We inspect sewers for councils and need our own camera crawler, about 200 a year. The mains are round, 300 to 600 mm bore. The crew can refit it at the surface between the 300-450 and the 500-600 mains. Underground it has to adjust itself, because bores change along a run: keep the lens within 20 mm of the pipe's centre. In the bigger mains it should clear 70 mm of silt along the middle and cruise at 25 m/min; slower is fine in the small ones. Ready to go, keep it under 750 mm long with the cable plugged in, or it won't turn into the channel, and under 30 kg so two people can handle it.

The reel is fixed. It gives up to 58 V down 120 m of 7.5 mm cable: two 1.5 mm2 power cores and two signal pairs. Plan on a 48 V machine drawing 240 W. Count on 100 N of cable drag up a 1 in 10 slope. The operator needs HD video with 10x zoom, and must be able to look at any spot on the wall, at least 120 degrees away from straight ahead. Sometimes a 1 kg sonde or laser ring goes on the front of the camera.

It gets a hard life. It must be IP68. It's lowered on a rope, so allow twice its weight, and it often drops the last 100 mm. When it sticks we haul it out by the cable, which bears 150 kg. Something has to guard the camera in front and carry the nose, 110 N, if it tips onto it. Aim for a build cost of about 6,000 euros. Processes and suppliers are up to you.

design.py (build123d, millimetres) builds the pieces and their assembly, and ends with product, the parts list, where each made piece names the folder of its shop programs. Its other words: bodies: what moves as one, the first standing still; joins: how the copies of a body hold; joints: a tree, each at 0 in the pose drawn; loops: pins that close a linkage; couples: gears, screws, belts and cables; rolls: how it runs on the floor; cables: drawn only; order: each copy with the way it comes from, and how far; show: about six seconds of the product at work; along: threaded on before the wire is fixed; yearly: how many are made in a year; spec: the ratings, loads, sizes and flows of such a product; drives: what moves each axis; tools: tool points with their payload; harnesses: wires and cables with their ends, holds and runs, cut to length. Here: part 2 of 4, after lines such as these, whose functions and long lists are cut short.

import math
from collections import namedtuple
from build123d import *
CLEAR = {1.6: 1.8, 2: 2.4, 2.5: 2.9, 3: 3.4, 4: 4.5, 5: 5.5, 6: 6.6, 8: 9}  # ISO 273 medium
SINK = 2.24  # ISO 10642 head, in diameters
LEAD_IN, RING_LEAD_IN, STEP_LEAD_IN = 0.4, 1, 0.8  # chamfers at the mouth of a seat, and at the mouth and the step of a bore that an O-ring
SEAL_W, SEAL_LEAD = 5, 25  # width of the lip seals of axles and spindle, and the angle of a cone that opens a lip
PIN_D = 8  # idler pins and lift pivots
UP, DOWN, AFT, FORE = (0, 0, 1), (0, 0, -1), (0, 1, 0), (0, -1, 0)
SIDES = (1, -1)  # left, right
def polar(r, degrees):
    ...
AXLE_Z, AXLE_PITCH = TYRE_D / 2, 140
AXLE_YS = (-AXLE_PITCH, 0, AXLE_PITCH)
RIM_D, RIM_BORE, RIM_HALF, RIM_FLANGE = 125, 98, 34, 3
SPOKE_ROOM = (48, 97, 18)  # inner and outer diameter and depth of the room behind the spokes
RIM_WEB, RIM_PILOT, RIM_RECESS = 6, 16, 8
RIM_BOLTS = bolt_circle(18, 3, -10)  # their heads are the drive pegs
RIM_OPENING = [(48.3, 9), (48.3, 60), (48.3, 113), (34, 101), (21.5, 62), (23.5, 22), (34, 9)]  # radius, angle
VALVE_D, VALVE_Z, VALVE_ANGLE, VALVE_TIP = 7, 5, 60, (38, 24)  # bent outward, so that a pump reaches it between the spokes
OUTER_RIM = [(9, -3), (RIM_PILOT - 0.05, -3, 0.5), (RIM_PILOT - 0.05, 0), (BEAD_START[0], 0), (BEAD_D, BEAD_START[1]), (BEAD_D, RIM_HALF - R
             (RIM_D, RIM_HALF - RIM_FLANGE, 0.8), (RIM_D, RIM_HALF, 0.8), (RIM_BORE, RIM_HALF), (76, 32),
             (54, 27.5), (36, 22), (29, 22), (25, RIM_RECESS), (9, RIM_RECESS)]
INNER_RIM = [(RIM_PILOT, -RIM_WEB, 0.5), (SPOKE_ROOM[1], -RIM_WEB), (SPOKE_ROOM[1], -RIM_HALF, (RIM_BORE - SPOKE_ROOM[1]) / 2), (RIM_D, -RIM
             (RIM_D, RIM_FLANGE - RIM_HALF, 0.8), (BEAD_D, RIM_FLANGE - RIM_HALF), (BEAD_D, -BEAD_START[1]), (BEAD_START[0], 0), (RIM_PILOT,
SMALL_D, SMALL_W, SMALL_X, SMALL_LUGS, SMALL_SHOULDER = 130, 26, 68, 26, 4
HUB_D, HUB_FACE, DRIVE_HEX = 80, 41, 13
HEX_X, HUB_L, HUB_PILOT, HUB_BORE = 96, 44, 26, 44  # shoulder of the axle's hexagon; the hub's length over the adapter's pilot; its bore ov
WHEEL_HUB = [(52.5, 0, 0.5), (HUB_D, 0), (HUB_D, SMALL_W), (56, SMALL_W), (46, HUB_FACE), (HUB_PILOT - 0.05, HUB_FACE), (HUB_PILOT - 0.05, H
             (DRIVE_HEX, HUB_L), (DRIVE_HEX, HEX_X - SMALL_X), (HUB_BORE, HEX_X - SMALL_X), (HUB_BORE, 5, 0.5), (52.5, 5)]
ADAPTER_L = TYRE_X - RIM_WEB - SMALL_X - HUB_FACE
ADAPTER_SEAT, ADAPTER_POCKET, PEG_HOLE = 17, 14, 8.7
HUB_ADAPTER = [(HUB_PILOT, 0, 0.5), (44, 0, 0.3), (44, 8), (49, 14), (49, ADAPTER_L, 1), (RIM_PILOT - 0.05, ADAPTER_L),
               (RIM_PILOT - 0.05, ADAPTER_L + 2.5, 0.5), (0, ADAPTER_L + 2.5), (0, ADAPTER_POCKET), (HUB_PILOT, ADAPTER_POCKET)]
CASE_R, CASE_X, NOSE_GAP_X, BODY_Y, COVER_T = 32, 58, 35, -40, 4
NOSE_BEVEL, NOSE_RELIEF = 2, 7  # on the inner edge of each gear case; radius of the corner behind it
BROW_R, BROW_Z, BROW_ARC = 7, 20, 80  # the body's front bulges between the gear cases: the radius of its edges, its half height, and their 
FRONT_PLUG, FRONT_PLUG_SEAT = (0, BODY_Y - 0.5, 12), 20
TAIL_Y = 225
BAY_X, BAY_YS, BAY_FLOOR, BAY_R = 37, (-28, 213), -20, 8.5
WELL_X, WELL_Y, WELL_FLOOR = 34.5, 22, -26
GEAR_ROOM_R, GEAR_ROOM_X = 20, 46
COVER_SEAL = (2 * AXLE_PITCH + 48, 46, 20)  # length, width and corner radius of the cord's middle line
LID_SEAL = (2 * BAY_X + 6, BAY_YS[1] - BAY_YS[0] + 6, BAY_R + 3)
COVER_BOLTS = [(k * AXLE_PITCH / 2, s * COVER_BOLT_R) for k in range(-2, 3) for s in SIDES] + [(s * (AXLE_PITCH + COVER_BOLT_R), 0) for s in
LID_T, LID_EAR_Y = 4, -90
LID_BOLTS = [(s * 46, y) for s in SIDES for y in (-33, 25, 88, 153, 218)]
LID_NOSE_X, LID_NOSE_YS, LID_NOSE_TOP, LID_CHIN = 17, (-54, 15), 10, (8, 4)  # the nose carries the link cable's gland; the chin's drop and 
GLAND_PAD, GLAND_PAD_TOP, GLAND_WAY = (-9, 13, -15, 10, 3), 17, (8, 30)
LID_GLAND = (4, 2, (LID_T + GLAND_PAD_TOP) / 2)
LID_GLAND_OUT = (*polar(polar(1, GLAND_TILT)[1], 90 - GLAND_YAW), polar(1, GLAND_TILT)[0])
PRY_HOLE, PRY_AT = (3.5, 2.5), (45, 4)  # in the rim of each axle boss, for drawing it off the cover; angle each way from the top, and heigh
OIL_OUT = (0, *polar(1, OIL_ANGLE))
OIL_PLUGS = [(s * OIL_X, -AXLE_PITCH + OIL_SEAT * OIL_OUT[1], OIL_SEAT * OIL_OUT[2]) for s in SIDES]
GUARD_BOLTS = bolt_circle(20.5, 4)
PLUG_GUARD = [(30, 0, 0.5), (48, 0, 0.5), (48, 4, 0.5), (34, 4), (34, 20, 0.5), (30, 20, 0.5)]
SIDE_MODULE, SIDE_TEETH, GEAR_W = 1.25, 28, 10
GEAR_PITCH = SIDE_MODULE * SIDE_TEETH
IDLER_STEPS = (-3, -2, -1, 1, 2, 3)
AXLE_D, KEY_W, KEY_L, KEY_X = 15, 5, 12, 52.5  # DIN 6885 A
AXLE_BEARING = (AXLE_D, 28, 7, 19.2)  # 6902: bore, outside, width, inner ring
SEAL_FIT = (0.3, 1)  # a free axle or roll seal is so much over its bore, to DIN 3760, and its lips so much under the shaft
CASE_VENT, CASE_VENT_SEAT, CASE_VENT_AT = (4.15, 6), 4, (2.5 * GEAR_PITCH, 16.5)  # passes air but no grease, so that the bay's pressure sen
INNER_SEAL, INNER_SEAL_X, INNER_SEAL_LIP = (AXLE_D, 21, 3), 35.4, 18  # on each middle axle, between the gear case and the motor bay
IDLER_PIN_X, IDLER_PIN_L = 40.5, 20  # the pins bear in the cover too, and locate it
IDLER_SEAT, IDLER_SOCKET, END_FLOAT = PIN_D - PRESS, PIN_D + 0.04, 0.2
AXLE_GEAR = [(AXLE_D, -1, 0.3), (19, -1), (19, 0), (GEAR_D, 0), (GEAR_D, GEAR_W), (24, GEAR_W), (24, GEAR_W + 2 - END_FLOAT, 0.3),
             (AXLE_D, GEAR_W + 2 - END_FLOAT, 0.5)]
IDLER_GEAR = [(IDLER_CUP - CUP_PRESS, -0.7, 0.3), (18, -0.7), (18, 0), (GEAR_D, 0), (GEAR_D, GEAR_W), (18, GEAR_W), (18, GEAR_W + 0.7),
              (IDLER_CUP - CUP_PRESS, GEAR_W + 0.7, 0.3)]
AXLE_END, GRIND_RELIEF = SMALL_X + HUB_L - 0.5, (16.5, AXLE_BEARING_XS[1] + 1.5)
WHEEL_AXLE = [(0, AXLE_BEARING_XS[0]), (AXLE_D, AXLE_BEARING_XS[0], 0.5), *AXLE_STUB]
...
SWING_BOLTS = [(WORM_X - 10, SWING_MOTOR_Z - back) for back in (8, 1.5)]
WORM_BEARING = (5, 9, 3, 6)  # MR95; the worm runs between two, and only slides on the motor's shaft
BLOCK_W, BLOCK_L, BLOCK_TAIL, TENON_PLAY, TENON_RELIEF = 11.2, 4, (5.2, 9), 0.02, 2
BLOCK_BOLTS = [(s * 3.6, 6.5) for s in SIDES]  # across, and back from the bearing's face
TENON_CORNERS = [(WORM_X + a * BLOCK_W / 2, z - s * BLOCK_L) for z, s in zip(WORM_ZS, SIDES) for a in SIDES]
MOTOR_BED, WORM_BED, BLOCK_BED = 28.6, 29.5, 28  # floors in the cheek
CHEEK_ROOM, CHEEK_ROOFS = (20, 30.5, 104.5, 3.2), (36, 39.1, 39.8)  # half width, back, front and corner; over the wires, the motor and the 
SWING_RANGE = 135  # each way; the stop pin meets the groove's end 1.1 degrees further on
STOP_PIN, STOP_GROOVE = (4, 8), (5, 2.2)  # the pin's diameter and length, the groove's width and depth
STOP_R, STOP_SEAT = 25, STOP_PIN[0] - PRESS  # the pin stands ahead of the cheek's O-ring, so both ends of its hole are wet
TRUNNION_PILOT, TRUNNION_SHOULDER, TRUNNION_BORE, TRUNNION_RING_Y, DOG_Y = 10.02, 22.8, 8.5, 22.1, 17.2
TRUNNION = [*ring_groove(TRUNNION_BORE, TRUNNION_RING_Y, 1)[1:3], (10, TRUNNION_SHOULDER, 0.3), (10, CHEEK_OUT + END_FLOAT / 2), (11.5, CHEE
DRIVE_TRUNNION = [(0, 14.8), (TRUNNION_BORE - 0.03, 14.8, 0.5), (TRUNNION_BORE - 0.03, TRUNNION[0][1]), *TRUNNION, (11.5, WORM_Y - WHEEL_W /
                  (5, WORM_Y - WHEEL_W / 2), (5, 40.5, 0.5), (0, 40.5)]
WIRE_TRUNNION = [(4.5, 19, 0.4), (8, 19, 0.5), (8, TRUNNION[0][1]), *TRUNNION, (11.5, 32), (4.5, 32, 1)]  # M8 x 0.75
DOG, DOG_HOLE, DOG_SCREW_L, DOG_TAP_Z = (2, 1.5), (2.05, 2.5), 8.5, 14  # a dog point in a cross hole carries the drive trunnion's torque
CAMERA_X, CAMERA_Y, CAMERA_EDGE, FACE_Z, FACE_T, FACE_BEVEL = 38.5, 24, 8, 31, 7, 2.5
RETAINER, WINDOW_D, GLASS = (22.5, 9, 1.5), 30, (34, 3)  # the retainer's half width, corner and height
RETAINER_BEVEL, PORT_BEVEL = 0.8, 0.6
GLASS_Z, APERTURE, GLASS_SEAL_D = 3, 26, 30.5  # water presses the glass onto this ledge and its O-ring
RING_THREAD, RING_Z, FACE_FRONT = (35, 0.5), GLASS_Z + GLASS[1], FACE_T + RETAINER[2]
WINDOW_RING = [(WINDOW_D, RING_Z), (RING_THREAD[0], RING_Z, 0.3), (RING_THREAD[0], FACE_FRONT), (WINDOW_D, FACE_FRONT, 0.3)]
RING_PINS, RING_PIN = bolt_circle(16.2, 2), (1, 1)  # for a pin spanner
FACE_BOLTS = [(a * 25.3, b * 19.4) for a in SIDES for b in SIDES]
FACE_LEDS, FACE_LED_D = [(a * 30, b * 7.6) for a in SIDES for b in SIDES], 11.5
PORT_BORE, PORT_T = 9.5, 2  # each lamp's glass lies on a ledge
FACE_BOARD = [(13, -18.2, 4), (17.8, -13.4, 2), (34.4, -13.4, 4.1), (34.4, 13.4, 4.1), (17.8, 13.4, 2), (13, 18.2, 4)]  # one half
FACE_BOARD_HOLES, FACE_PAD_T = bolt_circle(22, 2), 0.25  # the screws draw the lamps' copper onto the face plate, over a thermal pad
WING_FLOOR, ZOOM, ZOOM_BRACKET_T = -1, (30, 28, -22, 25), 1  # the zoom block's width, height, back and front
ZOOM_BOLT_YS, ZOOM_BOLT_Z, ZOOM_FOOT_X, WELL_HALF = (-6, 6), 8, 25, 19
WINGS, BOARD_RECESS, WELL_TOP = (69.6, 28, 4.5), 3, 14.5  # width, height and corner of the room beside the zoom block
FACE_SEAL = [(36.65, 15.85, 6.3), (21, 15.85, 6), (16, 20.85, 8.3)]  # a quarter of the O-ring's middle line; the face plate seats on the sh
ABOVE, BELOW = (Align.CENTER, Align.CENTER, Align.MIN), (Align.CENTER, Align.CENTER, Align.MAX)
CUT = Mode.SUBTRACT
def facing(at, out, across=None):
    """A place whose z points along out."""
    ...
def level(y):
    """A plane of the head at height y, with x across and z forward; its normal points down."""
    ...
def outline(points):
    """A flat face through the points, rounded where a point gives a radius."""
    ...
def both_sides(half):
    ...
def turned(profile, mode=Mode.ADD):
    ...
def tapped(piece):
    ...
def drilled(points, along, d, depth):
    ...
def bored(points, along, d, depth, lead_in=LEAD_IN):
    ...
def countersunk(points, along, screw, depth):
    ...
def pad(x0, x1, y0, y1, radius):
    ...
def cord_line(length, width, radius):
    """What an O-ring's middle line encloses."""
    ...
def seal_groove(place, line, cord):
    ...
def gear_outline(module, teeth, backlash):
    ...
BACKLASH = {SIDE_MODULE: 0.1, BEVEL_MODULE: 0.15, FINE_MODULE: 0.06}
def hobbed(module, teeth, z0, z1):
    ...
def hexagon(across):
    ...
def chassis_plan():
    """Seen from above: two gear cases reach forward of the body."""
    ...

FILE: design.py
def brow_edge(steps):
    """Seen from the side: y and z along the round upper edge of the body's bulge, from its front to its top."""
    centre = BROW_Z - polar(BROW_R, BROW_ARC)[1]
    return [(BODY_Y - y, centre + z) for y, z in (polar(BROW_R, BROW_ARC * k / steps) for k in range(steps + 1))]


def gap_end(y):
    """Seen from above: the end of the gap between the gear cases, where it reaches back to y."""
    return outline(both_sides([(BAY_X, BODY_Y - BROW_R - NOSE_RELIEF - 1), (BAY_X, y, NOSE_RELIEF)]))


def nose_edge():
    """Seen from the side: the bevel runs along the top of a gear case, and fades out under its nose."""
    front = -AXLE_PITCH - CASE_R
    return outline([(front, -2 * CASE_R), (front, CASE_R, CASE_R), (0, CASE_R), (0, -2 * CASE_R)])


def make_chassis():
    with BuildPart() as nose:
        extrude(Plane.YZ.offset(NOSE_GAP_X) * nose_edge(), CASE_X - NOSE_GAP_X)
        chamfer(nose.edges().group_by(Axis.X)[0], NOSE_BEVEL)
    with BuildPart() as bevel:
        with Locations((NOSE_GAP_X, BODY_Y - NOSE_RELIEF, 0)):
            Box(NOSE_BEVEL, AXLE_PITCH, 3 * CASE_R, align=(Align.MIN, Align.MAX, Align.CENTER))
        add(nose.part, mode=CUT)
    with BuildPart() as chassis:
        with BuildSketch(Plane.YZ):
            SlotCenterToCenter(2 * AXLE_PITCH, 2 * CASE_R)
            Rectangle(TAIL_Y, 2 * CASE_R, align=(Align.MIN, Align.CENTER))
        extrude(amount=CASE_X, both=True)
        extrude(chassis_plan(), CASE_R + 1, both=True, mode=Mode.INTERSECT)
        add([bevel.part, mirrored(bevel.part)], mode=CUT)
        extrude(Pos(0, 0, BAY_FLOOR) * pad(-BAY_X, BAY_X, MOTOR_Y - BRACKET_T - BAY_R, BAY_YS[1], BAY_R), 60, mode=CUT)  # motor bay
        extrude(Pos(0, 0, BAY_FLOOR) * pad(-WELL_X, WELL_X, BAY_YS[0], MOTOR_Y, BAY_R), 60, mode=CUT)
        extrude(Pos(0, 0, WELL_FLOOR) * pad(-WELL_X, WELL_X, BAY_YS[0], WELL_Y, BAY_R), 10, mode=CUT)  # well for the bevel wheels
        for s in SIDES:
            loft([Pos(0, 0, s * z) * gap_end(y) for y, z in brow_edge(5)], mode=CUT)
            extrude(Pos(0, 0, s * BROW_Z) * gap_end(BODY_Y), CASE_R, dir=(0, 0, s), mode=CUT)
            side = facing((s * CASE_X, 0, 0), (s, 0, 0), AFT)
            extrude(side * cord_line(2 * (AXLE_PITCH + GEAR_ROOM_R), 2 * GEAR_ROOM_R, GEAR_ROOM_R), GEAR_ROOM_X - CASE_X, mode=CUT)
            seal_groove(side, cord_line(*COVER_SEAL), 2)
            seats = [(s * GEAR_ROOM_X, y, 0) for y in AXLE_YS]
            bored(seats, (-s, 0, 0), AXLE_SEAT, AXLE_BEARING[2])
            drilled(seats, (-s, 0, 0), 23, AXLE_BEARING[2] + 0.5)
            drilled(seats[1:2], (-s, 0, 0), INNER_SEAL[1], GEAR_ROOM_X - INNER_SEAL_X)
            drilled(seats[1:2], (-s, 0, 0), INNER_SEAL_LIP, GEAR_ROOM_X - WELL_X)
            drilled([(s * GEAR_ROOM_X, k * GEAR_PITCH, 0) for k in IDLER_STEPS], (-s, 0, 0), IDLER_SEAT, GEAR_ROOM_X - IDLER_PIN_X)
            drilled([(s * GEAR_ROOM_X, *CASE_VENT_AT)], (-s, 0, 0), CASE_VENT_SEAT, GEAR_ROOM_X - BAY_X)
        for at in OIL_PLUGS:
            drilled([at], OIL_OUT, 12, 3)
        drilled([FRONT_PLUG], FORE, FRONT_PLUG_SEAT, BROW_R)
        tapped("Chassis")
    return chassis.part


def make_gear_cover():
    with BuildPart() as cover:
        with BuildSketch():
            SlotCenterToCenter(2 * AXLE_PITCH, 2 * CASE_R)
        extrude(amount=COVER_T)
        drilled([(y, 0, 0) for y in AXLE_YS], UP, BOSS_PILOT, COVER_T)
        drilled([(*p, 0) for p in COVER_BOLTS], UP, CLEAR[3], COVER_T)
        countersunk([(y + u, v, 0) for y in AXLE_YS for u, v in BOSS_BOLTS], UP, 3, COVER_T)
        drilled([(k * GEAR_PITCH, 0, 0) for k in IDLER_STEPS], UP, IDLER_SOCKET, IDLER_PIN_X + IDLER_PIN_L + END_FLOAT - CASE_X)
    return cover.part


def make_lid():
    (front, back), (drop, corner) = LID_NOSE_YS, LID_CHIN
    with BuildPart() as nose:
        extrude(Pos(0, 0, LID_T) * outline(both_sides([(LID_NOSE_X, front), (LID_NOSE_X, back)])), LID_NOSE_TOP - LID_T)
        extrude(Pos(0, 0, LID_T) * pad(*GLAND_PAD), GLAND_PAD_TOP - LID_T)
        split(bisect_by=Plane(LID_GLAND, z_dir=LID_GLAND_OUT), keep=Keep.BOTTOM)
    with BuildPart() as lid:
        extrude(outline(both_sides([(LID_NOSE_X, front), (LID_NOSE_X, BODY_Y, 6.5), (42, BODY_Y, 6.5), (42, LID_EAR_Y, 2),
                                    (CASE_X, LID_EAR_Y, 2), (CASE_X, TAIL_Y, 2)])), LID_T)
        add(nose.part)
        extrude(level(front) * outline(both_sides([(LID_NOSE_X, -drop, corner), (LID_NOSE_X, 0)])), BODY_Y - front - 0.5, dir=AFT)
        drilled([LID_GLAND], -Vector(LID_GLAND_OUT), *GLAND_WAY)
        extrude(pad(-BAY_X + 2, BAY_X - 2, 20, BAY_YS[1] - 2, BAY_R), 1.5, mode=CUT)  # headroom for the board
        seal_groove(facing((0, sum(BAY_YS) / 2, 0), DOWN, (1, 0, 0)), cord_line(*LID_SEAL), 2)
        countersunk([(*p, LID_T) for p in LID_BOLTS], DOWN, 4, LID_T)
        drilled([(s * RAIL_BOLT_X, y, 0) for s in SIDES for y in RAIL_BOLT_YS + HOOK_BOLT_YS], UP, CLEAR[4], LID_T)
        tapped("Lid")
    return lid.part


def make_motor_bracket():
    with BuildPart() as bracket:
        Box(2 * BAY_X - 0.4, BRACKET_TOP - BAY_FLOOR, BRACKET_T, align=ABOVE)
        bored([(s * MOTOR_X, 0, BRACKET_T) for s in SIDES], DOWN, PINION_SEAT, BRACKET_T)
        bolts = [(s * MOTOR_X + x, y, BRACKET_T) for s in SIDES for x, y in DRIVE_MOTOR["bolts"]]
        drilled(bolts, DOWN, CLEAR[3], BRACKET_T)
        drilled(bolts, DOWN, 6, BRACKET_T - BRACKET_WALL)
        drilled([(x, BRACKET_TOP, z) for x, z in BRACKET_BOLTS], FORE, CLEAR[3], BRACKET_TOP - BAY_FLOOR)
        with Locations(*[(x, BRACKET_TOP, 0) for x in BRACKET_BOLT_XS]):
            add(extrude(pad(-7, 7, -4.5, 8, 3.5), BRACKET_T, mode=Mode.PRIVATE), mode=CUT)
        tapped("Motor bracket")
    return bracket.part


def make_bevel_cover():
    """Shuts the greased bevel gears off from the bay: it stands between the well's walls, and butts on the motor bracket."""
    back, foot, wall, (high, low) = MOTOR_Y - BRACKET_T - 0.3, BAY_FLOOR + 0.3, HOOD_WALL, HOOD_TOPS
    with BuildPart() as cover:
        extrude(Pos(0, 0, foot) * pad(0.4 - WELL_X, WELL_X - 0.4, BAY_YS[0] + 0.4, MOTOR_Y, BAY_R), high - foot)
        split(bisect_by=level(back))
        for s in SIDES:
            extrude(Pos(s * (HOOD_X + 5.5), 0, BRACKET_TOP) * pad(-5, 5, back - wall, MAIN_BOARD[1] - 1, 1), HOOD_TAB)
        between = [(-40, foot), (HOOD_Y, foot), (HOOD_Y, low, wall), (back, low), (back, high), (-40, high)]  # the link cable's wires lie here
        extrude(Plane.YZ * outline(between), HOOD_X, both=True, mode=CUT)
        extrude(Plane.YZ * outline([(HOOD_Y + wall, foot), (back, foot), (back, low - wall), (HOOD_Y + wall, low - wall)]), WELL_X, both=True, mode=CUT)
        wheel_room = outline([(-40, foot), (back - wall, foot), (back - wall, high - wall), (-40, high - wall)])
        for s in SIDES:
            extrude(Plane.YZ.offset(s * (HOOD_X + wall)) * wheel_room, s * WELL_X, mode=CUT)
        drilled([(*p, BRACKET_TOP) for p in HOOD_BOLTS], UP, CLEAR[3], HOOD_TAB)
    return cover.part


def make_axle_boss():
    with BuildPart() as boss:
        turned(AXLE_BOSS)
        seal_groove(facing((0, 0, 0), DOWN), cord_line(BOSS_SEAL_D, BOSS_SEAL_D, BOSS_SEAL_D / 2), 1.5)
        for s in SIDES:
            drilled([(*polar(BOSS_D / 2, s * PRY_AT[0]), PRY_AT[1])], (*polar(-1, s * PRY_AT[0]), 0), *PRY_HOLE)
        tapped("Axle boss")
    return boss.part


def key_seat(d, z, width, length, depth):
    """DIN 6885 keyway in a shaft, toward +x."""
    extrude(facing((d / 2 - depth, 0, z), (1, 0, 0), UP) * cord_line(length, width, width / 2), depth + 1, mode=CUT)


def drive_hexagon(end):
    extrude(Pos(0, 0, HEX_X) * (hexagon(20) - hexagon(DRIVE_HEX - 0.06)), end - HEX_X, dir=UP, mode=CUT)


def make_wheel_axle():
    with BuildPart() as axle:
        turned(WHEEL_AXLE)
        drive_hexagon(AXLE_END)
        key_seat(AXLE_D, KEY_X, KEY_W, KEY_L, 3)
        tapped("Wheel axle")
    return axle.part


def make_drive_axle():
    with BuildPart() as axle:
        turned(DRIVE_AXLE)
        drive_hexagon(AXLE_END)
        key_seat(AXLE_D, KEY_X, KEY_W, KEY_L, 3)
        key_seat(BEVEL_BORE, BEVEL_KEY_X, *BEVEL_KEY, 2.5)
        tapped("Drive axle")
    return axle.part


KEYWAY_TOP = AXLE_D / 2 + 2.3  # DIN 6885


def make_axle_gear():
    with BuildPart() as gear:
        turned(AXLE_GEAR)
        hobbed(SIDE_MODULE, SIDE_TEETH, 0, GEAR_W)
        Box(KEYWAY_TOP, KEY_W, 4 * GEAR_W, align=(Align.MIN, Align.CENTER, Align.CENTER), mode=CUT)
    return gear.part


def make_idler_gear():
    with BuildPart() as gear:
        turned(IDLER_GEAR)
        hobbed(SIDE_MODULE, SIDE_TEETH, 0, GEAR_W)
    return gear.part


def make_plug_guard():
    with BuildPart() as guard:
        turned(PLUG_GUARD)
        drilled([(*p, 0) for p in GUARD_BOLTS], UP, CLEAR[3], 4)
    return guard.part


# ---- Wheels
def make_wheel_hub():
    with BuildPart() as hub:
        turned(WHEEL_HUB)
        extrude(hexagon(DRIVE_HEX), HUB_L, mode=CUT)
        tapped("Wheel hub")
    return hub.part


def make_small_tyre():
    with BuildPart() as tyre:
        turned([(HUB_D, 0), (SMALL_D, 0, SMALL_SHOULDER), (SMALL_D, 12), (SMALL_D - 4, 20), (SMALL_D - 16, SMALL_W), (HUB_D, SMALL_W)])
        with BuildSketch():
            with PolarLocations(SMALL_D / 2, SMALL_LUGS):
                add(outline([(1, -3.4), (1, 3.4), (-5.5, 2), (-5.5, -2)]))
        extrude(amount=SMALL_W, mode=CUT)
    return tyre.part


def make_hub_adapter():
    with BuildPart() as adapter:
        turned(HUB_ADAPTER)
        drilled([(*p, 0) for p in RIM_BOLTS], UP, CLEAR[5], ADAPTER_SEAT)
        drilled([(*p, ADAPTER_SEAT) for p in RIM_BOLTS], UP, PEG_HOLE, ADAPTER_L - ADAPTER_SEAT)
        tapped("Hub adapter")
    return adapter.part


def make_outer_rim():
    nave, barrel, depth = SPOKE_ROOM
    with BuildPart() as rim:
        turned(OUTER_RIM)
        turned([(nave, -1), (barrel, -1), (barrel, depth), (nave, depth)], CUT)
        with BuildSketch(mode=Mode.PRIVATE) as opening:
            points = [polar(*p) for p in RIM_OPENING]
            with BuildLine():
                ThreePointArc(*points[:3])
                ThreePointArc(*points[2:5])
                ThreePointArc(*points[4:7])
                Line(points[6], points[0])
            make_face()
            fillet(opening.vertices(), 3.5)
        with BuildSketch(Plane.XY.offset(-1)):
            with PolarLocations(0, 3):
                add(opening.sketch)
        extrude(amount=RIM_HALF + 2, mode=CUT)
        extrude(facing((*polar(46, VALVE_ANGLE), 0), (*polar(1, VALVE_ANGLE), 0), UP) * cord_line(2 * VALVE_Z + 9, 9, 4.5), 8, mode=CUT)  # for the valve
        tapped("Outer rim")
    return rim.part


def make_inner_rim():
    with BuildPart() as rim:
        turned(INNER_RIM)
        drilled([(*p, 0) for p in RIM_BOLTS], DOWN, CLEAR[5], RIM_WEB)
    return rim.part


# ---- Bail and hooks
def make_bail():
    with BuildPart() as bail:
        with BuildLine() as path:
            FilletPolyline(*both_sides(BAIL_HALF), radius=BAIL_BEND)
        with BuildSketch(Plane(origin=BAIL_HALF[0], z_dir=FORE)):
            Circle(BAIL_D / 2)
        sweep(path=path.line)
    return bail.part


def make_bail_lug():
    with BuildPart() as lug:
        extrude(outline(LUG), LUG_T)
        drilled([(*p, 0) for p in LUG_BOLTS], UP, CLEAR[5], LUG_T)
    return lug.part


def make_left_hook():
    outer = HOOK_X + HOOK_T
    with BuildPart() as hook:
        extrude(Plane.YZ.offset(HOOK_X) * outline(HOOK), HOOK_T)
        foot = [(HOOK_FOOT[0], 0), (outer, 0, HOOK_BEND + HOOK_T), (outer, 12.5), (HOOK_X, 12.5), (HOOK_X, HOOK_T, HOOK_BEND), (HOOK_FOOT[0], HOOK_T)]
        extrude(level(HOOK_FOOT[2]) * outline(foot), HOOK_FOOT[2] - HOOK_FOOT[1])
        drilled([(RAIL_BOLT_X, y, 0) for y in HOOK_BOLT_YS], UP, CLEAR[4], HOOK_T)
    return hook.part


def mirrored(piece):
    with BuildPart() as other:
        add(mirror(piece, Plane.YZ, mode=Mode.PRIVATE))
    return other.part


def make_right_hook():
    return mirrored(make_left_hook())


# ---- Scissor lift
def slot(y0, y1, z, width):
    return Pos((y0 + y1) / 2, z) * cord_line(y1 - y0 + width, width, width / 2)


def make_left_rail():
    height = PIVOT_Z - RAIL_Z
    with BuildPart() as rail:
        with BuildSketch(Plane.YZ.offset(RAIL_X)):
            add(outline([(RAIL_YS[0], 0, 4), (RAIL_YS[1], 0), (RAIL_YS[1], RAIL_H, 8), (RAIL_YS[0], RAIL_H, 8)]))
            add(slot(*SLOT_YS, height, ROLLER_D), mode=CUT)
            add(slot(*RAIL_WINDOW_YS, height + 1, ROLLER_D), mode=CUT)
            with Locations(*[(y, height + 1) for y in RAIL_HOLE_YS]):
                Circle(6, mode=CUT)
            with Locations((PIVOT_Y, height)):
                Circle(CLEAR[5] / 2, mode=CUT)
        extrude(amount=RAIL_T)
        extrude(outline([(RAIL_X, LID_EAR_Y), (CASE_X, LID_EAR_Y), (CASE_X, RAIL_YS[1]), (RAIL_X, RAIL_YS[1])]), RAIL_T)  # foot
        drilled([(RAIL_BOLT_X, y, 0) for y in RAIL_BOLT_YS + HOOK_BOLT_YS], UP, CLEAR[4], RAIL_T)
    return rail.part


def make_right_rail():
    return mirrored(make_left_rail())


BUSH_D = 10


def make_outer_arm():
    with BuildPart() as arm:
        extrude(slot(0, ARM_L, 0, ARM_W), ARM_T)
        drilled([(0, 0, 0)], UP, BUSH_D, ARM_T)
        tapped("Outer arm")
    return arm.part


def make_inner_arm():
    with BuildPart() as arm:
        extrude(slot(0, ARM_L, 0, ARM_W), ARM_T)
        drilled([(0, 0, 0), (ARM_L / 2, 0, 0)], UP, BUSH_D, ARM_T)
        countersunk([(x, 0, ARM_T) for x in (TIE_AT, LINK_AT)], DOWN, 5, ARM_T)
        countersunk([(ARM_L, 0, 0)], UP, 5, ARM_T)
        drilled([(MAGNET_AT, 0, 0)], UP, *MAGNET_SEAT)
    return arm.part


def make_lift_link():
    with BuildPart() as link:
        extrude(slot(0, LINK_L, 0, LINK_W), ARM_T)
        drilled([(0, 0, 0), (LINK_L, 0, 0)], UP, BUSH_D, ARM_T)
    return link.part


def make_upper_rail():
    with BuildPart() as rail:
        with BuildSketch():
            add(outline(UPPER_RAIL))
            add(outline(UPPER_WINDOW), mode=CUT)
            add(slot(SLOT_YS[0] - OVERRUN, UPPER_SLOT_Y, 0, ROLLER_D + 0.15), mode=CUT)
            add(slot(*TAB_SLOT), mode=CUT)
        extrude(amount=RAIL_T)
        for screw, points in ((5, [(PIVOT_Y, 0)]), (4, UPPER_BOLTS), (3, [*TAIL_BOLTS, EDGE_BOLT])):
            drilled([(*p, 0) for p in points], UP, CLEAR[screw], RAIL_T)
    return rail.part


def turned_piece(profile, name=None):
    with BuildPart() as piece:
        turned(profile)
        if name:
            tapped(name)
    return piece.part


def make_lower_shaft():
    return turned_piece(LOWER_SHAFT, "Lower shaft")


def make_upper_shaft():
    return turned_piece(UPPER_SHAFT, "Upper shaft")


def make_link_shaft():
    return turned_piece(LINK_SHAFT, "Link shaft")


def make_tie_bar():
    return turned_piece(TIE_BAR, "Tie bar")


def make_arm_spacer():
    return turned_piece(ARM_SPACER)


def make_link_spacer():
    return turned_piece(LINK_SPACER)


def make_roller():
    return turned_piece(ROLLER)


def make_pivot_sleeve():
    return turned_piece(PIVOT_SLEEVE)


def make_slider_pin():
    return turned_piece(SLIDER_PIN, "Slider pin")

def make_lift_nut():
    return turned_piece(LIFT_NUT, "Lift nut")


def make_ram():
    return turned_piece(RAM, "Ram")


def make_yoke():
    with BuildPart() as yoke:
        half = [(YOKE_GAP_X, RAM_ENDS[1], 4.2), (YOKE_GAP_X, -8), (YOKE_X, -8), (YOKE_X, YOKE_END, 3)]
        extrude(level(0) * outline(both_sides(half)), YOKE_H / 2, both=True)
        bored([(0, 0, RAM_ENDS[1])], UP, RAM_SPIGOT[0], RAM_SPIGOT[1])
        drilled([(0, -YOKE_H / 2, YOKE_BOLT)], AFT, CLEAR[5], YOKE_H / 2)
        tapped("Yoke")
    return yoke.part


def make_lead_screw():
    return turned_piece(LEAD_SCREW, "Lead screw")


def make_screw_housing():
    return turned_piece(SCREW_HOUSING)


def make_motor_flange():
    with BuildPart() as flange:
        turned(MOTOR_FLANGE)
        drilled([(*p, 0) for p in LIFT_MOTOR["bolts"]], UP, CLEAR[3], FLANGE_WALL)
        drilled([(*p, FLANGE_WALL) for p in LIFT_MOTOR["bolts"]], UP, 6, FLANGE_NOSE)
        drilled([(0, ACTUATOR_D / 2, COUPLING_Y - LIFT_MOTOR_Y)], FORE, CLEAR[4], ACTUATOR_D / 2)  # way to the coupling's screw
        tapped("Motor flange")
    return flange.part


# ---- Upper housing
def make_upper_housing():
    front, rear = DECK_YS
    with BuildPart() as housing:
        side = [(front, DECK_UNDER), (rear, DECK_UNDER), (rear, DECK_TAIL_TOP), (DECK_CREASE_Y, DECK_TOP), (front, DECK_TOP)]
        extrude(Plane.YZ * outline(side), DECK_X, both=True)
        fillet([e for e in housing.edges() if abs(e.center().X) > DECK_X - 1 and e.length > 100 and e.center().Z > DECK_TAIL_TOP], DECK_EDGE)
        keel = [(DECK_X, front), (DECK_X, -160), (KEEL_X, -160, 4.2), (KEEL_X, KEEL_Y)]
        extrude(Pos(0, 0, KEEL_Z) * outline(both_sides(keel)), DECK_UNDER - KEEL_Z)
        skirt = [(KEEL_X, KEEL_Y - 1), (KEEL_X, KEEL_Y), (32, KEEL_Y + 6, POCKET_R), (32, CHANNEL_YS[2] + 4, 8)]
        extrude(Pos(0, 0, -2) * outline(both_sides(skirt)), DECK_UNDER + 2)
        with Locations(*[(s * (DECK_X - 2.75), TAIL_BOLTS[0][0], DECK_UNDER) for s in SIDES]):
            Box(5.5, 14, DECK_UNDER - KEEL_Z, align=BELOW)
        extrude(Pos(0, 0, DECK_BAY_TOP) * pad(-DECK_BAY_X, DECK_BAY_X, *DECK_BAY_YS, POCKET_R), -50, mode=CUT)  # dry bay
        for end, top in zip(CHANNEL_YS[1:], CHANNEL_TOPS):
            extrude(Pos(0, 0, top) * pad(-CHANNEL_X, CHANNEL_X, CHANNEL_YS[0], end, POCKET_R), -40, mode=CUT)
        extrude(Pos(0, 0, DECK_TAIL_TOP) * pad(-32, 32, 96, 145, POCKET_R), -10, mode=CUT)
        bored([(0, front, SCREW_Z)], AFT, ACTUATOR_D, SEAL_BORE_Y - front, RING_LEAD_IN)
        bored([(0, SEAL_BORE_Y, SCREW_Z)], AFT, SEAL_BORE, KEEL_Y - SEAL_BORE_Y, STEP_LEAD_IN)
        drilled([(0, KEEL_Y, SCREW_Z)], AFT, NOSE_D + 1, 3)
        countersunk([(0, THRUST_BOLT_Y, KEEL_Z)], UP, 6, 8)
        tapped("Upper housing")
    return housing.part


def make_head_socket():
    front, step = DECK_YS[0], COLLAR_L + 0.5
    with BuildPart() as socket:
        extrude(Plane.YZ * outline(SOCKET_SIDE), SOCKET_X, both=True)
        extrude(Pos(0, 0, KEEL_Z) * outline(both_sides([(KEEL_X, front), (KEEL_X, SOCKET_FLANGE_Y)])), -SOCKET_FLANGE)
        extrude(Pos(0, 0, DECK_BOARD_Z) * pad(-DECK_BAY_X, DECK_BAY_X, *SOCKET_BAY_YS, POCKET_R), 40, mode=CUT)
        extrude(Pos(0, 0, SOCKET_FLOOR + 2.5) * pad(-18.5, 18.5, *SOCKET_BAY_YS, POCKET_R), 40, mode=CUT)
        bored([(0, front, -HEAD_DROP)], AFT, COLLAR_D, step)
        bored([(0, front + step, -HEAD_DROP)], AFT, NECK_D, SOCKET_DEPTH - step, STEP_LEAD_IN)
        mouth = facing((0, front, -HEAD_DROP), FORE, (1, 0, 0)) * Rot(0, 0, NECK_KEY_AT[1])
        extrude(mouth * slot(0, NECK_KEY_AT[0] + NECK_KEY[1], 0, NECK_KEY_SLOT[0]), -NECK_KEY_SLOT[1], mode=CUT)
        seal_groove(Pos(0, SOCKET_SEAL_Y, KEEL_Z), cord_line(*SOCKET_SEAL), 1.5)
        drilled([(*p, KEEL_Z) for p in SOCKET_BOLTS], DOWN, CLEAR[3], SOCKET_FLANGE)
        drilled([(0, front - LATCH_BOLT_Z, SOCKET_FLOOR)], UP, CLEAR[4], 5)
        drilled([(0, front - LATCH_PIN_Z, SOCKET_FLOOR)], UP, 3.1, 5)
        drilled([LINK_SOCKET], AFT, LINK_SEAT, 16)
        drilled([DECK_VALVE], AFT, VALVE_SEAT, 16)
        tapped("Head socket")
    return socket.part


def make_head_latch():
    width, height, front, back = LATCH
    with BuildPart() as latch:
        extrude(pad(-width / 2, width / 2, front, back, 2), -height)
        drilled([(0, -LATCH_BOLT_Z, 0)], DOWN, CLEAR[4], height)
        drilled([(0, -LATCH_BOLT_Z, -height)], UP, 8, 5)
        drilled([(0, -LATCH_PIN_Z, 0)], DOWN, 3, LATCH_PIN_DEPTH)
    return latch.part


def make_bow():
    with BuildPart() as bow:
        with BuildLine() as path:
            FilletPolyline(*both_sides(BOW_HALF), radius=BAIL_BEND)
        with BuildSketch(Plane(origin=BOW_HALF[0], z_dir=FORE)):
            Circle(BAIL_D / 2)
        sweep(path=path.line)
    return bow.part


def make_bow_plate():
    half_width, front, rear, thickness = BOW_PLATE
    with BuildPart() as base:
        extrude(pad(-half_width, half_width, front, rear, 4), thickness)
        drilled([(*p, 0) for p in BOW_BOLTS], UP, CLEAR[5], thickness)
    return base.part


# ---- Lamp
def lamp_outline():
    with BuildSketch() as flat:
        add(outline(both_sides([(LAMP_ARCH, 0), (LAMP_ARCH, LAMP_FOOT, 6), (LAMP_X, LAMP_FOOT, 24), (LAMP_X, LAMP_TOP, LAMP_CORNER)])))
        Circle(LAMP_ARCH, mode=CUT)
    return flat.sketch


def lamp_band(width, sides=SIDES, bridge=False):
    """A band along the row of lenses on each side, and across the top if bridged."""
    inner, knee = LED_X - LED_BEND, LED_TOP - LED_BEND
    with BuildSketch() as band:
        for s in sides:
            with BuildLine(mode=Mode.PRIVATE) as row:
                Line((s * LED_X, LED_LOW), (s * LED_X, knee))
                RadiusArc((s * LED_X, knee), (s * inner, LED_TOP), -s * LED_BEND)
            add(Face(row.wire().offset_2d(width / 2)))
        if bridge:
            with Locations((0, LED_TOP)):
                Rectangle(2 * inner, width)
    return band.sketch


def make_lamp_body():
    with BuildPart() as body:
        extrude(lamp_outline(), LAMP_T)
        extrude(Pos(0, 0, LAMP_FLOOR) * lamp_band(WINDOW_W - 1, bridge=True), LAMP_T, dir=UP, mode=CUT)
        extrude(Pos(0, 0, LAMP_T - PANE_T) * lamp_band(PANE_W + 2 * PANE_GAP, bridge=True), PANE_T, dir=UP, mode=CUT)  # ledge of the window
        drilled([(*p, 0) for p in LAMP_BOLTS], UP, CLEAR[3], LAMP_T)
        drilled([(*p, 7) for p in LAMP_BOLTS], UP, 6, LAMP_T)
        drilled([(0, LED_TOP, 0)], UP, 10, LAMP_FLOOR)  # wire way
        seal_groove(facing((0, HEAD_DROP + SCREW_Z, 0), DOWN), cord_line(LAMP_SEAL_D, LAMP_SEAL_D, LAMP_SEAL_D / 2), 2)
        tapped("Lamp body")
    return body.part


def make_lamp_bezel():
    with BuildPart() as bezel:
        extrude(lamp_outline(), BEZEL_T)
        extrude(lamp_band(WINDOW_W), BEZEL_T, dir=UP, mode=CUT)
        chamfer(bezel.edges().group_by(Axis.Z)[-1], BEZEL_BEVEL)
        countersunk([(*p, BEZEL_T) for p in BEZEL_BOLTS], DOWN, 2.5, BEZEL_T)
    return bezel.part


def make_lamp_window():
    """One pane closes the whole channel. It is bedded in sealant on the body's ledge, and water presses it home; the bezel only guards it."""
    with BuildPart() as window:
        extrude(lamp_band(PANE_W, bridge=True), PANE_T, dir=DOWN)
        extrude(lamp_band(WINDOW_W - 0.4), BEZEL_T - BEZEL_BEVEL, dir=UP)
    return window.part


# ---- Head roll
def make_neck():
    foot, angle, z = NECK_KEY_AT
    with BuildPart() as neck:
        turned(NECK)
        drilled([(0, -COLLAR_D / 2, LATCH_PIN_Z)], AFT, 3.1, 6.5)
        drilled([(*polar(foot, angle), z)], (*polar(1, angle), 0), NECK_KEY[0], COLLAR_D / 2 - foot)
        tapped("Neck")
    return neck.part


def make_neck_cap():
    floor = CAP_BACK + CAP_T
    with BuildPart() as cap:
        turned(NECK_CAP)
        with BuildSketch(Plane.XY.offset(floor)):
            Circle(16)
            Rectangle(18, 30, align=(Align.CENTER, Align.MAX))
        extrude(amount=20, mode=CUT)
        with Locations((0, BRIDGE_Y + 0.5, BRIDGE_Z)):
            Box(60, 20, 10, align=(Align.CENTER, Align.MAX, Align.MIN), mode=CUT)  # ledge of the bridge
        drilled([(*p, CAP_BACK) for p in CAP_BOLTS], UP, CLEAR[3], 20)
        drilled([(0, -ROLL_CENTRES, floor)], DOWN, ROLL_MOTOR["boss"][0] + 0.1, CAP_T)
        countersunk([(x, y - ROLL_CENTRES, floor) for x, y in ROLL_MOTOR["bolts"]], DOWN, 2, CAP_T)
        tapped("Neck cap")
    return cap.part


def make_pinion_bridge():
    with BuildPart() as bridge:
        with BuildSketch():
            Circle(24.5)
            add(pad(-15, 15, -30, BRIDGE_Y, 1), mode=Mode.INTERSECT)
            Circle(14.8, mode=CUT)
        extrude(amount=BRIDGE_T)
        drilled([(0, -ROLL_CENTRES, 0)], UP, STUB_D, BRIDGE_T)
        countersunk([(*p, BRIDGE_T) for p in BRIDGE_BOLTS], DOWN, 2, BRIDGE_T)
    return bridge.part


def make_spindle():
    with BuildPart() as spindle:
        turned(SPINDLE)
        drilled([(*p, SPINDLE_FLANGE_Z) for p in SPINDLE_BOLTS], UP, CLEAR[2.5], 5)
        drilled([(*p, SPINDLE_FLANGE_Z) for p in SPINDLE_BOLTS], UP, 5, 2.6)
    return spindle.part


def make_roll_gear():
    with BuildPart() as gear:
        turned(ROLL_GEAR)
        hobbed(FINE_MODULE, ROLL_TEETH, *ROLL_GEAR_ZS)
    return gear.part


def make_roll_pinion():
    with BuildPart() as gear:
        turned(ROLL_PINION)
        hobbed(FINE_MODULE, ROLL_PINION_TEETH, *ROLL_PINION_ZS)
        tapped("Roll pinion")
    return gear.part


# ---- Fork and head swing
def fork_tip():
    """Seen from above: the root has a flat on each side, and the cheeks' front corners are round."""
    return outline(both_sides([(FORK_FLAT, 0), (FORK_FLAT, 70), (37.5, 70), (37.5, FORK_FRONT, FORK_CORNER)]))


def cheek_room():
    """Seen from above: the dry room under a cheek cover, with the wire way behind it."""
    half, back, front, corner = CHEEK_ROOM
    return outline(both_sides([(5, WIRE_HOLE_Z - 3.5, 3.5), (5, back, 2), (half, back, corner), (half, front, corner)]))


def make_fork():
    with BuildPart() as fork:
        turned(FORK)
        with Locations(*[(0, s * (CHEEK_OUT + 10), 0) for s in SIDES]):
            Box(HEAD_D, 20, 300, mode=CUT)
        with BuildPart(mode=Mode.PRIVATE) as scoop:
            Cylinder(SCOOP_R, 2 * CHEEK_IN, rotation=(90, 0, 90))
            fillet(scoop.edges().filter_by(GeomType.CIRCLE), SCOOP_EDGE)
        with Locations((0, 0, SWING_Z)):
            add(scoop.part, mode=CUT)
            Box(2 * HEAD_D, 2 * CHEEK_IN, HEAD_D, align=ABOVE, mode=CUT)
        extrude(level(0) * fork_tip(), HEAD_D, both=True, mode=Mode.INTERSECT)
        for s in SIDES:
            inward = (0, -s, 0)
            drilled([(0, s * CHEEK_OUT, SWING_Z)], inward, *CARTRIDGE_FLANGE)
            bored([(0, s * (CHEEK_OUT - CARTRIDGE_FLANGE[1]), SWING_Z)], inward, CARTRIDGE_D, CHEEK_OUT - CHEEK_IN, 0.3)
            drilled([(0, s * CHEEK_OUT, WIRE_HOLE_Z)], inward, 6.5, 10)
            seal_groove(facing((0, s * CHEEK_OUT, CHEEK_SEAL_Z), (0, s, 0), (1, 0, 0)), cord_line(*CHEEK_SEAL), 1.5)
        cheek = level(CHEEK_OUT) * Pos(WORM_X, 0)
        extrude(cheek * pad(-SWING_BED_W / 2, SWING_BED_W / 2, CHEEK_ROOM[1], SWING_MOTOR_Z + SWING_WALL + 2, 1.6), CHEEK_OUT - MOTOR_BED, mode=CUT)
        extrude(cheek * pad(-3.2, 3.2, WORM_ZS[0] - 2, WORM_ZS[1] + 2, 1.6), CHEEK_OUT - WORM_BED, mode=CUT)
        for z, s in zip(WORM_ZS, SIDES):
            extrude(cheek * outline(both_sides([(BLOCK_W / 2, z - s * BLOCK_L), (BLOCK_W / 2, z + s * 1.6, 1.6)])), CHEEK_OUT - BLOCK_BED, mode=CUT)
        drilled([(x, CHEEK_OUT, z) for x, z in TENON_CORNERS], FORE, TENON_RELIEF, CHEEK_OUT - BLOCK_BED)
        drilled([(0, -CHEEK_OUT, SWING_Z + STOP_R)], AFT, STOP_SEAT, CHEEK_OUT - CHEEK_IN)
        tapped("Fork")
    return fork.part


def make_cheek_cover():
    base, (foot, run) = CHEEK_OUT, COVER_BEVEL
    with BuildPart() as cover:
        turned([(0, FORK_SHOULDER[1]), FORK_SHOULDER, (HEAD_D, FORK_CONE), (HEAD_D, FORK_FRONT), (0, FORK_FRONT)])
        side = [(base, 0), (HEAD_D / 2 + 1, 0), (HEAD_D / 2 + 1, FORK_FRONT - run), (foot, FORK_FRONT), (base, FORK_FRONT)]
        extrude(Plane.YZ * outline(side), HEAD_D, both=True, mode=Mode.INTERSECT)
        extrude(level(0) * fork_tip(), HEAD_D, both=True, mode=Mode.INTERSECT)
        rooms = (cheek_room(), pad(-CHEEK_ROOM[0], *CHEEK_ROOM), pad(-16.5, 16.5, 71, 101, CHEEK_ROOM[3]))
        for room, roof in zip(rooms, CHEEK_ROOFS):
            extrude(level(base) * room, base - roof, mode=CUT)
        drilled([(0, base, SWING_Z)], AFT, 13, 41.5 - base)
        drilled([(x, base, z) for x, z in CHEEK_BOLTS], AFT, CLEAR[2.5], 20)
        drilled([(x, CHEEK_BOLT_SEAT, z) for x, z in CHEEK_BOLTS], AFT, 5.5, 20)
    return cover.part


def make_swing_bracket():
    with BuildPart() as bracket:
        foot = outline([(0, 0), (-7.5, 0, 1.3), (-7.5, -11, 1), (-12.5, -11, 1), (-12.5, SWING_WALL, 1), (0, SWING_WALL)])
        extrude(level(CHEEK_OUT) * Pos(WORM_X, SWING_MOTOR_Z) * foot, -SWING_FOOT)
        with Locations((WORM_X, CHEEK_OUT - TONGUE_H, SWING_MOTOR_Z)):
            Box(SWING_BED_W - TONGUE_PLAY, TONGUE_H + 7, SWING_WALL, align=(Align.CENTER, Align.MIN, Align.MIN))
        drilled([(WORM_X, WORM_Y, SWING_MOTOR_Z)], UP, SWING_PILOT, SWING_WALL)
        drilled([(WORM_X + s * 4.5, WORM_Y, SWING_MOTOR_Z) for s in SIDES], UP, CLEAR[1.6], SWING_WALL)
        drilled([(x, CHEEK_OUT, z) for x, z in SWING_BOLTS], AFT, CLEAR[2], 4)
    return bracket.part


def make_worm_block():
    width, (height, length) = BLOCK_W - TENON_PLAY, BLOCK_TAIL
    with BuildPart() as block:
        Cylinder(width / 2, BLOCK_L, align=BELOW)
        Box(width, width / 2, BLOCK_L, align=(Align.CENTER, Align.MAX, Align.MAX))
        with Locations((0, CHEEK_OUT - WORM_Y, 0)):
            Box(width, height, length, align=(Align.CENTER, Align.MIN, Align.MAX))
        bored([(0, 0, 0)], DOWN, WORM_BEARING[1], WORM_BEARING[2], 0.2)
        drilled([(0, 0, 0)], DOWN, 7, WORM_BEARING[2] + 0.3)
        drilled([(0, 0, 0)], DOWN, CLEAR[3], length)
        drilled([(x, CHEEK_OUT - WORM_Y, -back) for x, back in BLOCK_BOLTS], AFT, CLEAR[2], height)
    return block.part


def make_swing_cartridge():
    return turned_piece(SWING_CARTRIDGE)


def make_drive_trunnion():
    with BuildPart() as trunnion:
        turned(DRIVE_TRUNNION)
        with Locations((0, 0, DRIVE_TRUNNION[-1][1])):
            Box(8, 1.2, 1.6, align=BELOW, mode=CUT)  # a screwdriver turns the cross hole to the dog
        drilled([(0, -TRUNNION_BORE / 2, DOG_Y)], AFT, *DOG_HOLE)
    return trunnion.part


WIRE_HEX = 4.5


def make_wire_trunnion():
    with BuildPart() as trunnion:
        turned(WIRE_TRUNNION)
        extrude(hexagon(WIRE_HEX), 40, mode=CUT)
    return trunnion.part


def make_worm_wheel():
    twist = math.degrees(WHEEL_W * math.tan(math.radians(WORM_ANGLE)) / (FINE_MODULE * WORM_TEETH / 2))
    teeth = gear_outline(FINE_MODULE, WORM_TEETH, BACKLASH[FINE_MODULE])
    with BuildPart() as wheel:
        loft([Pos(0, 0, s * WHEEL_W / 2) * Rot(0, 0, s * twist / 2) * teeth for s in (-1, 1)], ruled=True)
        Cylinder(2.55, WHEEL_W, mode=CUT)
    return wheel.part


# ---- Camera block
def camera_front():
    return pad(-CAMERA_X, CAMERA_X, -CAMERA_Y, CAMERA_Y, CAMERA_EDGE)


def camera_room():
    """The shell's mouth: the zoom block's well, with a wing on each side for the lamps."""
    with BuildSketch() as room:
        RectangleRounded(2 * WELL_HALF, 2 * WELL_HALF, POCKET_R)
        RectangleRounded(*WINGS)
    return room.sketch


def face_seal_line():
    return outline(both_sides([(x, -y, radius) for x, y, radius in FACE_SEAL[::-1]] + FACE_SEAL))


def make_camera_shell():
    with BuildPart() as shell:
        extrude(camera_front(), FACE_Z)
        revolve(outline([(0, -CAMERA_Y), (CAMERA_X, -CAMERA_Y, CAMERA_EDGE), (CAMERA_X, CAMERA_Y, CAMERA_EDGE), (0, CAMERA_Y)]), Axis.Y, 180)
        extrude(Pos(0, 0, FACE_Z) * camera_room(), -BOARD_RECESS, mode=CUT)
        extrude(Pos(0, 0, WING_FLOOR) * cord_line(*WINGS), FACE_Z, mode=CUT)
        extrude(Pos(0, 0, ZOOM[2] - 4) * pad(-WELL_HALF, WELL_HALF, -WELL_HALF, WELL_TOP, POCKET_R), 2 * FACE_Z, mode=CUT)
        seal_groove(Pos(0, 0, FACE_Z), face_seal_line(), 1.5)
        with BuildSketch(level(-CAMERA_Y)):
            with BuildLine(mode=Mode.PRIVATE) as way:
                CenterArc((0, 0), STOP_R, 90 - SWING_RANGE, 2 * SWING_RANGE)
            SlotArc(way.wire(), STOP_GROOVE[0])
        extrude(amount=STOP_GROOVE[1], dir=AFT, mode=CUT)
        for s, end in zip(SIDES, (WELL_TOP, TRUNNION[0][1])):
            drilled([(0, s * CAMERA_Y, 0)], (0, -s, 0), TRUNNION_PILOT, CAMERA_Y - TRUNNION_SHOULDER)
            bored([(0, s * TRUNNION_SHOULDER, 0)], (0, -s, 0), TRUNNION_BORE, TRUNNION_SHOULDER - end, 0.3)
        drilled([(0, DOG_Y, DOG_TAP_Z)], UP, CLEAR[3], FACE_Z)
        tapped("Camera shell")
    return shell.part


def retainer_outline():
    half, corner, _ = RETAINER
    return outline(both_sides([(half - corner, -CAMERA_Y), (half, corner - CAMERA_Y), (half, CAMERA_Y - corner), (half - corner, CAMERA_Y)]))


def make_face_plate():
    with BuildPart() as relief:
        extrude(camera_front(), FACE_T)
        extrude(retainer_outline(), FACE_FRONT)
        chamfer(relief.edges().group_by(Axis.Z)[-1], RETAINER_BEVEL)
    with BuildPart() as plate:
        extrude(camera_front(), FACE_FRONT)
        chamfer(plate.edges().group_by(Axis.Z)[-1], FACE_BEVEL)
        add(relief.part, mode=Mode.INTERSECT)
        drilled([(0, 0, 0)], UP, APERTURE, GLASS_Z)
        drilled([(0, 0, GLASS_Z)], UP, RING_THREAD[0] - RING_THREAD[1], FACE_FRONT)
        seal_groove(Pos(0, 0, GLASS_Z), cord_line(GLASS_SEAL_D, GLASS_SEAL_D, GLASS_SEAL_D / 2), 1.5)
        drilled([(*p, 0) for p in FACE_LEDS], UP, PORT_BORE, FACE_T)
        bored([(*p, FACE_T) for p in FACE_LEDS], DOWN, FACE_LED_D, PORT_T, PORT_BEVEL)
        countersunk([(*p, FACE_T) for p in FACE_BOLTS], DOWN, 2.5, FACE_T)
        tapped("Face plate")
    return plate.part


def make_window_ring():
    with BuildPart() as retaining:
        turned(WINDOW_RING)
        drilled([(*p, FACE_FRONT) for p in RING_PINS], DOWN, *RING_PIN)
    return retaining.part


ZOOM_BRACKET = (30, 15, 20)  # toe, height and width


def make_zoom_bracket():
    heel, t, (toe, height, width) = ZOOM[0] / 2, ZOOM_BRACKET_T, ZOOM_BRACKET
    with BuildPart() as bracket:
        extrude(level(0) * outline([(heel, 0, 2 * t), (toe, 0), (toe, t), (heel + t, t, t), (heel + t, height), (heel, height)]), width / 2, both=True)
        drilled([(ZOOM_FOOT_X, y, 0) for y in ZOOM_BOLT_YS], UP, CLEAR[3], t)
        drilled([(heel, y, ZOOM_BOLT_Z - WING_FLOOR) for y in ZOOM_BOLT_YS], (1, 0, 0), CLEAR[2], t)
    return bracket.part


# ---- Boards
def bare_board(shape, holes, d, thickness=BOARD_T):
    with BuildPart() as board:
        extrude(shape, thickness, dir=UP)
        drilled([(*p, 0) for p in holes], UP, d, thickness)
    return board.part


def make_main_board():
    with BuildSketch() as flat:
        add(pad(-MAIN_BOARD[0] / 2, MAIN_BOARD[0] / 2, *MAIN_BOARD[1:], 2))
        with Locations((0, MAIN_BOARD_PEG[0])):
            Circle(MAIN_BOARD_PEG[1] / 2, mode=CUT)
    return bare_board(flat.sketch, MAIN_BOARD_HOLES, 3.2)


def make_deck_board():
    return bare_board(pad(-DECK_BOARD[0] / 2, DECK_BOARD[0] / 2, *DECK_BOARD[1:], 3), DECK_BOARD_HOLES, 2.7)


def make_lamp_board():
    return bare_board(lamp_band(WINDOW_W - 1.6, bridge=True), LAMP_BOARD_HOLES, 2.2)


def make_head_board():
    with BuildSketch() as flat:
        Circle(HEAD_BOARD[0] / 2)
        Rectangle(HEAD_BOARD[0] + 2, HEAD_BOARD[1], mode=Mode.INTERSECT)
    return bare_board(flat.sketch, HEAD_BOARD_HOLES, 2.2, HEAD_BOARD_T)


def face_board_outline():
    with BuildSketch() as flat:
        add(outline(both_sides(FACE_BOARD)))
        Circle(14.5, mode=CUT)
    return flat.sketch


def make_face_board():
    return bare_board(face_board_outline(), FACE_BOARD_HOLES, 2.2)


# ---- Bought parts
HEADS = {"ISO4762": {1.6: (3, 1.6), 2: (3.8, 2), 2.5: (4.5, 2.5), 3: (5.5, 3), 4: (7, 4), 5: (8.5, 5), 8: (13, 8)},
         "ISO7380": {3: (5.7, 1.65), 4: (7.6, 2.2), 5: (9.5, 2.75)}}

SCREWS = {  # A2-70, each set with medium thread locker; the M8 screws of the wheels are tightened to 8 N m
    "Cover screw": ("ISO7380", 3, 10), "Boss screw": ("ISO10642", 3, 10), "Lid screw": ("ISO10642", 4, 10), "Motor screw": ("ISO4762", 3, 10),
    "Bracket screw": ("ISO4762", 3, 40), "Main board screw": ("ISO7380", 3, 6), "Guard screw": ("ISO4762", 3, 10),
    "Rim screw": ("ISO4762", 5, 16), "Wheel screw": ("ISO4762", 8, 25), "Hub screw": ("ISO4762", 8, 12), "Lug screw": ("ISO4762", 5, 16),
    "Rail screw": ("ISO4762", 4, 14), "Hook screw": ("ISO4762", 4, 20), "Shaft screw": ("ISO4762", 5, 12), "Brace screw": ("ISO10642", 5, 12),
    "Upper rail screw": ("ISO7380", 4, 10), "Tail screw": ("ISO4762", 3, 8), "Lift motor screw": ("ISO4762", 3, 14), "Coupling screw": ("ISO4026", 4, 4),
    "Yoke screw": ("ISO4762", 5, 12), "Socket screw": ("ISO4762", 3, 12), "Deck board screw": ("ISO4762", 2.5, 6), "Lamp screw": ("ISO4762", 3, 12),
    "Lamp board screw": ("ISO4762", 2, 4), "Bezel screw": ("ISO10642", 2.5, 10), "Latch screw": ("ISO4762", 4, 20), "Cap screw": ("ISO4762", 3, 22),
    "Roll motor screw": ("ISO10642", 2, 6), "Head plug screw": ("ISO4762", 2, 6), "Bridge screw": ("ISO10642", 2, 8), "Roll pinion screw": ("ISO4026", 2, 2.5),
    "Spindle screw": ("ISO4762", 2.5, 8), "Head board screw": ("ISO4762", 2, 4), "Cheek screw": ("ISO4762", 2.5, 8), "Swing bracket screw": ("ISO4762", 2, 5),
    "Swing motor screw": ("ISO4762", 1.6, 4), "Face screw": ("ISO10642", 2.5, 12), "Face board screw": ("ISO4762", 2, 5), "Zoom screw": ("ISO4762", 2, 4),
    "Zoom foot screw": ("ISO7380", 3, 6), "Pivot screw": ("ISO4762", 5, 12), "Slider screw": ("ISO10642", 5, 12), "Thrust screw": ("ISO10642", 6, 12),
    "Adapter screw": ("ISO4762", 5, 25), "Bevel cover screw": ("ISO7380", 3, 8), "Link screw": ("ISO7380", 5, 12), "Worm block screw": ("ISO4762", 2, 8),
    "Edge screw": ("ISO7380", 3, 10), "Bow screw": ("ISO4762", 5, 12),
}


def make_screw(standard, d, length):
    shank = [(0, -length), (d, -length, 0.12 * d)]
    across, top = HEADS.get(standard, {}).get(d, (d, 0))
    head = {"ISO4762": [(d, 0), (across, 0), (across, top, 0.1 * d)],
            "ISO7380": [(d, 0), (across, 0), (across, 0.15 * top), (0.85 * across, 0.6 * top), (0.5 * across, top)],
            "ISO10642": [(d, (1 - SINK) * d / 2), (SINK * d, 0)], "ISO4026": [(d, 0)]}[standard]
    with BuildPart() as screw:
        turned([*shank, *head, (0, top)])
        extrude(Pos(0, 0, top) * hexagon({"ISO4762": 0.78, "ISO4026": 0.48}.get(standard, 0.62) * d), -0.42 * d, mode=CUT)
    return screw.part


def make_dog_screw():
    with BuildPart() as screw:
        turned([(0, -DOG[1]), (DOG[0], -DOG[1], 0.2), (DOG[0], 0), (3, 0, 0.3), (3, DOG_SCREW_L), (0, DOG_SCREW_L)])
        extrude(Pos(0, 0, DOG_SCREW_L) * hexagon(1.5), -2, mode=CUT)
    return screw.part


def ring(bore, outside, width):
    return turned_piece([(bore, 0), (outside, 0), (outside, width), (bore, width)])


def make_inner_ring(bore, outside, width, inner):
    return ring(bore, inner, width)


def make_outer_ring(bore, outside, width, inner):
    land = max(outside - 3, (outside + inner) / 2)
    return turned_piece([(inner + 0.3, 0.3), (land, 0.3), (land, 0), (outside, 0, 0.2), (outside, width, 0.2), (land, width), (land, width - 0.3), (inner + 0.3, width - 0.3)])


def make_shaft_seal(shaft, outside, width=SEAL_W, dirt_lip=False):
    """Its back is at z = 0, and it holds the pressure that comes from +z."""
    oversize, grip = SEAL_FIT if dirt_lip else (0, 0)
    room = outside + oversize - shaft
    case = [(0.93, 0), (1, 0.1), (1, 0.9), (0.93, 1), (0.76, 1), (0.72, 0.28)]
    lip = [(0.3, 0.28), (0.36, 0.8), (0.3, 0.95), (0.23, 0.95), (0, 0.72), (0.205, 0.28), *[(0, 0.08), (0, 0.02), (0.18, 0.08)] * dirt_lip, (0.22, 0)]
    return turned_piece([(shaft + a * room, b * width) for a, b in case] + [(shaft + (2 * a * width if a else -grip), b * width) for a, b in lip])


def make_rod_seal():
    outside, width = RAM_SEAL
    return turned_piece([(RAM_D - 0.7, 0), (RAM_D + 1.5, 0), (RAM_D + 3, 2), (outside - 1.5, 0), (outside + 0.7, 0), (outside - 0.2, width),
                         (RAM_D - 0.2, width), (RAM_D + 0.8, width / 2)])


def make_tolerance_ring():
    root, back, front = SLIP_BAND
    with BuildPart() as band:
        turned([(root - 0.04, back + 0.1), (root + 0.6, back + 0.1), (root + 0.6, front - 0.1), (root - 0.04, front - 0.1)])
        with BuildSketch(Plane.XY.offset(back + 1)):
            with PolarLocations(root / 2, 18, 10):
                add(outline([(0.1, -1.2), (0.78, -0.2), (0.78, 0.2), (0.1, 1.2)]))
        extrude(amount=front - back - 2)
        Box(root, 0.6, 200, align=(Align.MIN, Align.CENTER, Align.CENTER), mode=CUT)
    return band.part


def make_o_ring(bore, cord):
    with BuildPart() as o_ring:
        Torus((bore + cord) / 2, cord / 2)
    return o_ring.part


def make_x_ring(bore, cord):
    with BuildPart() as x_ring:
        with BuildSketch(Plane.XZ):
            with Locations(((bore + cord) / 2, 0)):
                RectangleRounded(cord, cord, 0.2 * cord)
                with PolarLocations(0.65 * cord, 4):
                    Circle(0.28 * cord, mode=CUT)
        revolve(axis=Axis.Z)
    return x_ring.part


def make_laid_o_ring(line, cord):
    """An O-ring as it lies in a cover's groove."""
    path = line.wire()
    with BuildPart() as o_ring:
        with BuildSketch(Plane(origin=path @ 0, z_dir=path % 0)):
            Circle(cord / 2)
        sweep(path=path)
    return o_ring.part


def make_dowel(d, length):
    return turned_piece([(0, 0), (d, 0, 0.08 * d), (d, length, 0.08 * d), (0, length)])


def make_key(width, length):
    with BuildPart() as key:
        extrude(facing((0, 0, 0), (1, 0, 0), UP) * cord_line(length, width, width / 2), width)
    return key.part


def make_circlip(groove, thickness, band, lug, gap):
    """DIN 471."""
    with BuildPart() as clip:
        with BuildSketch():
            Circle(groove / 2 + band)
            Circle(groove / 2, mode=CUT)
            eyes = [polar((groove + lug) / 2 + 0.03 * lug, s * math.degrees((gap + lug) / (groove + lug)) - 90) for s in SIDES]
            with Locations(*eyes):
                Circle(lug / 2)
                Circle(lug / 4.5, mode=CUT)
            Rectangle(gap - 0.2, groove, align=(Align.CENTER, Align.MAX), mode=CUT)
        extrude(amount=thickness)
    return clip.part


def make_bore_circlip(groove, thickness, band, lug):
    """DIN 472."""
    with BuildPart() as clip:
        with BuildSketch():
            Circle(groove / 2)
            Circle(groove / 2 - band, mode=CUT)
            add(outline([(0, 0), polar(groove, -25), polar(groove, 25)]), mode=CUT)
            with Locations(*[polar((groove - lug) / 2 - 0.3, s * 28) for s in SIDES]):
                Circle(lug / 2)
                Circle(lug / 4.5, mode=CUT)
        extrude(amount=thickness)
    return clip.part


def make_flanged_bush():
    return turned_piece([(PIN_D + 0.02, -4.5), (BUSH_D, -4.5, 0.3), (BUSH_D, 0), (15, 0), (15, 0.9), (PIN_D + 0.02, 0.9)])


def make_standoff(d, length, stud, across):
    with BuildPart() as standoff:
        extrude(hexagon(across), length)
        Cylinder(d / 2, stud, align=BELOW)
        drilled([(0, 0, length)], DOWN, d, 2 * d)
    return standoff.part


def make_thin_nut():
    with BuildPart() as nut:
        extrude(hexagon(8), 2.5)
        drilled([(0, 0, 0)], UP, 5, 2.5)
    return nut.part


def make_disc_spring(bore, outside, thickness, cone):
    return turned_piece([(bore, cone), (outside, 0), (outside, thickness), (bore, thickness + cone)])
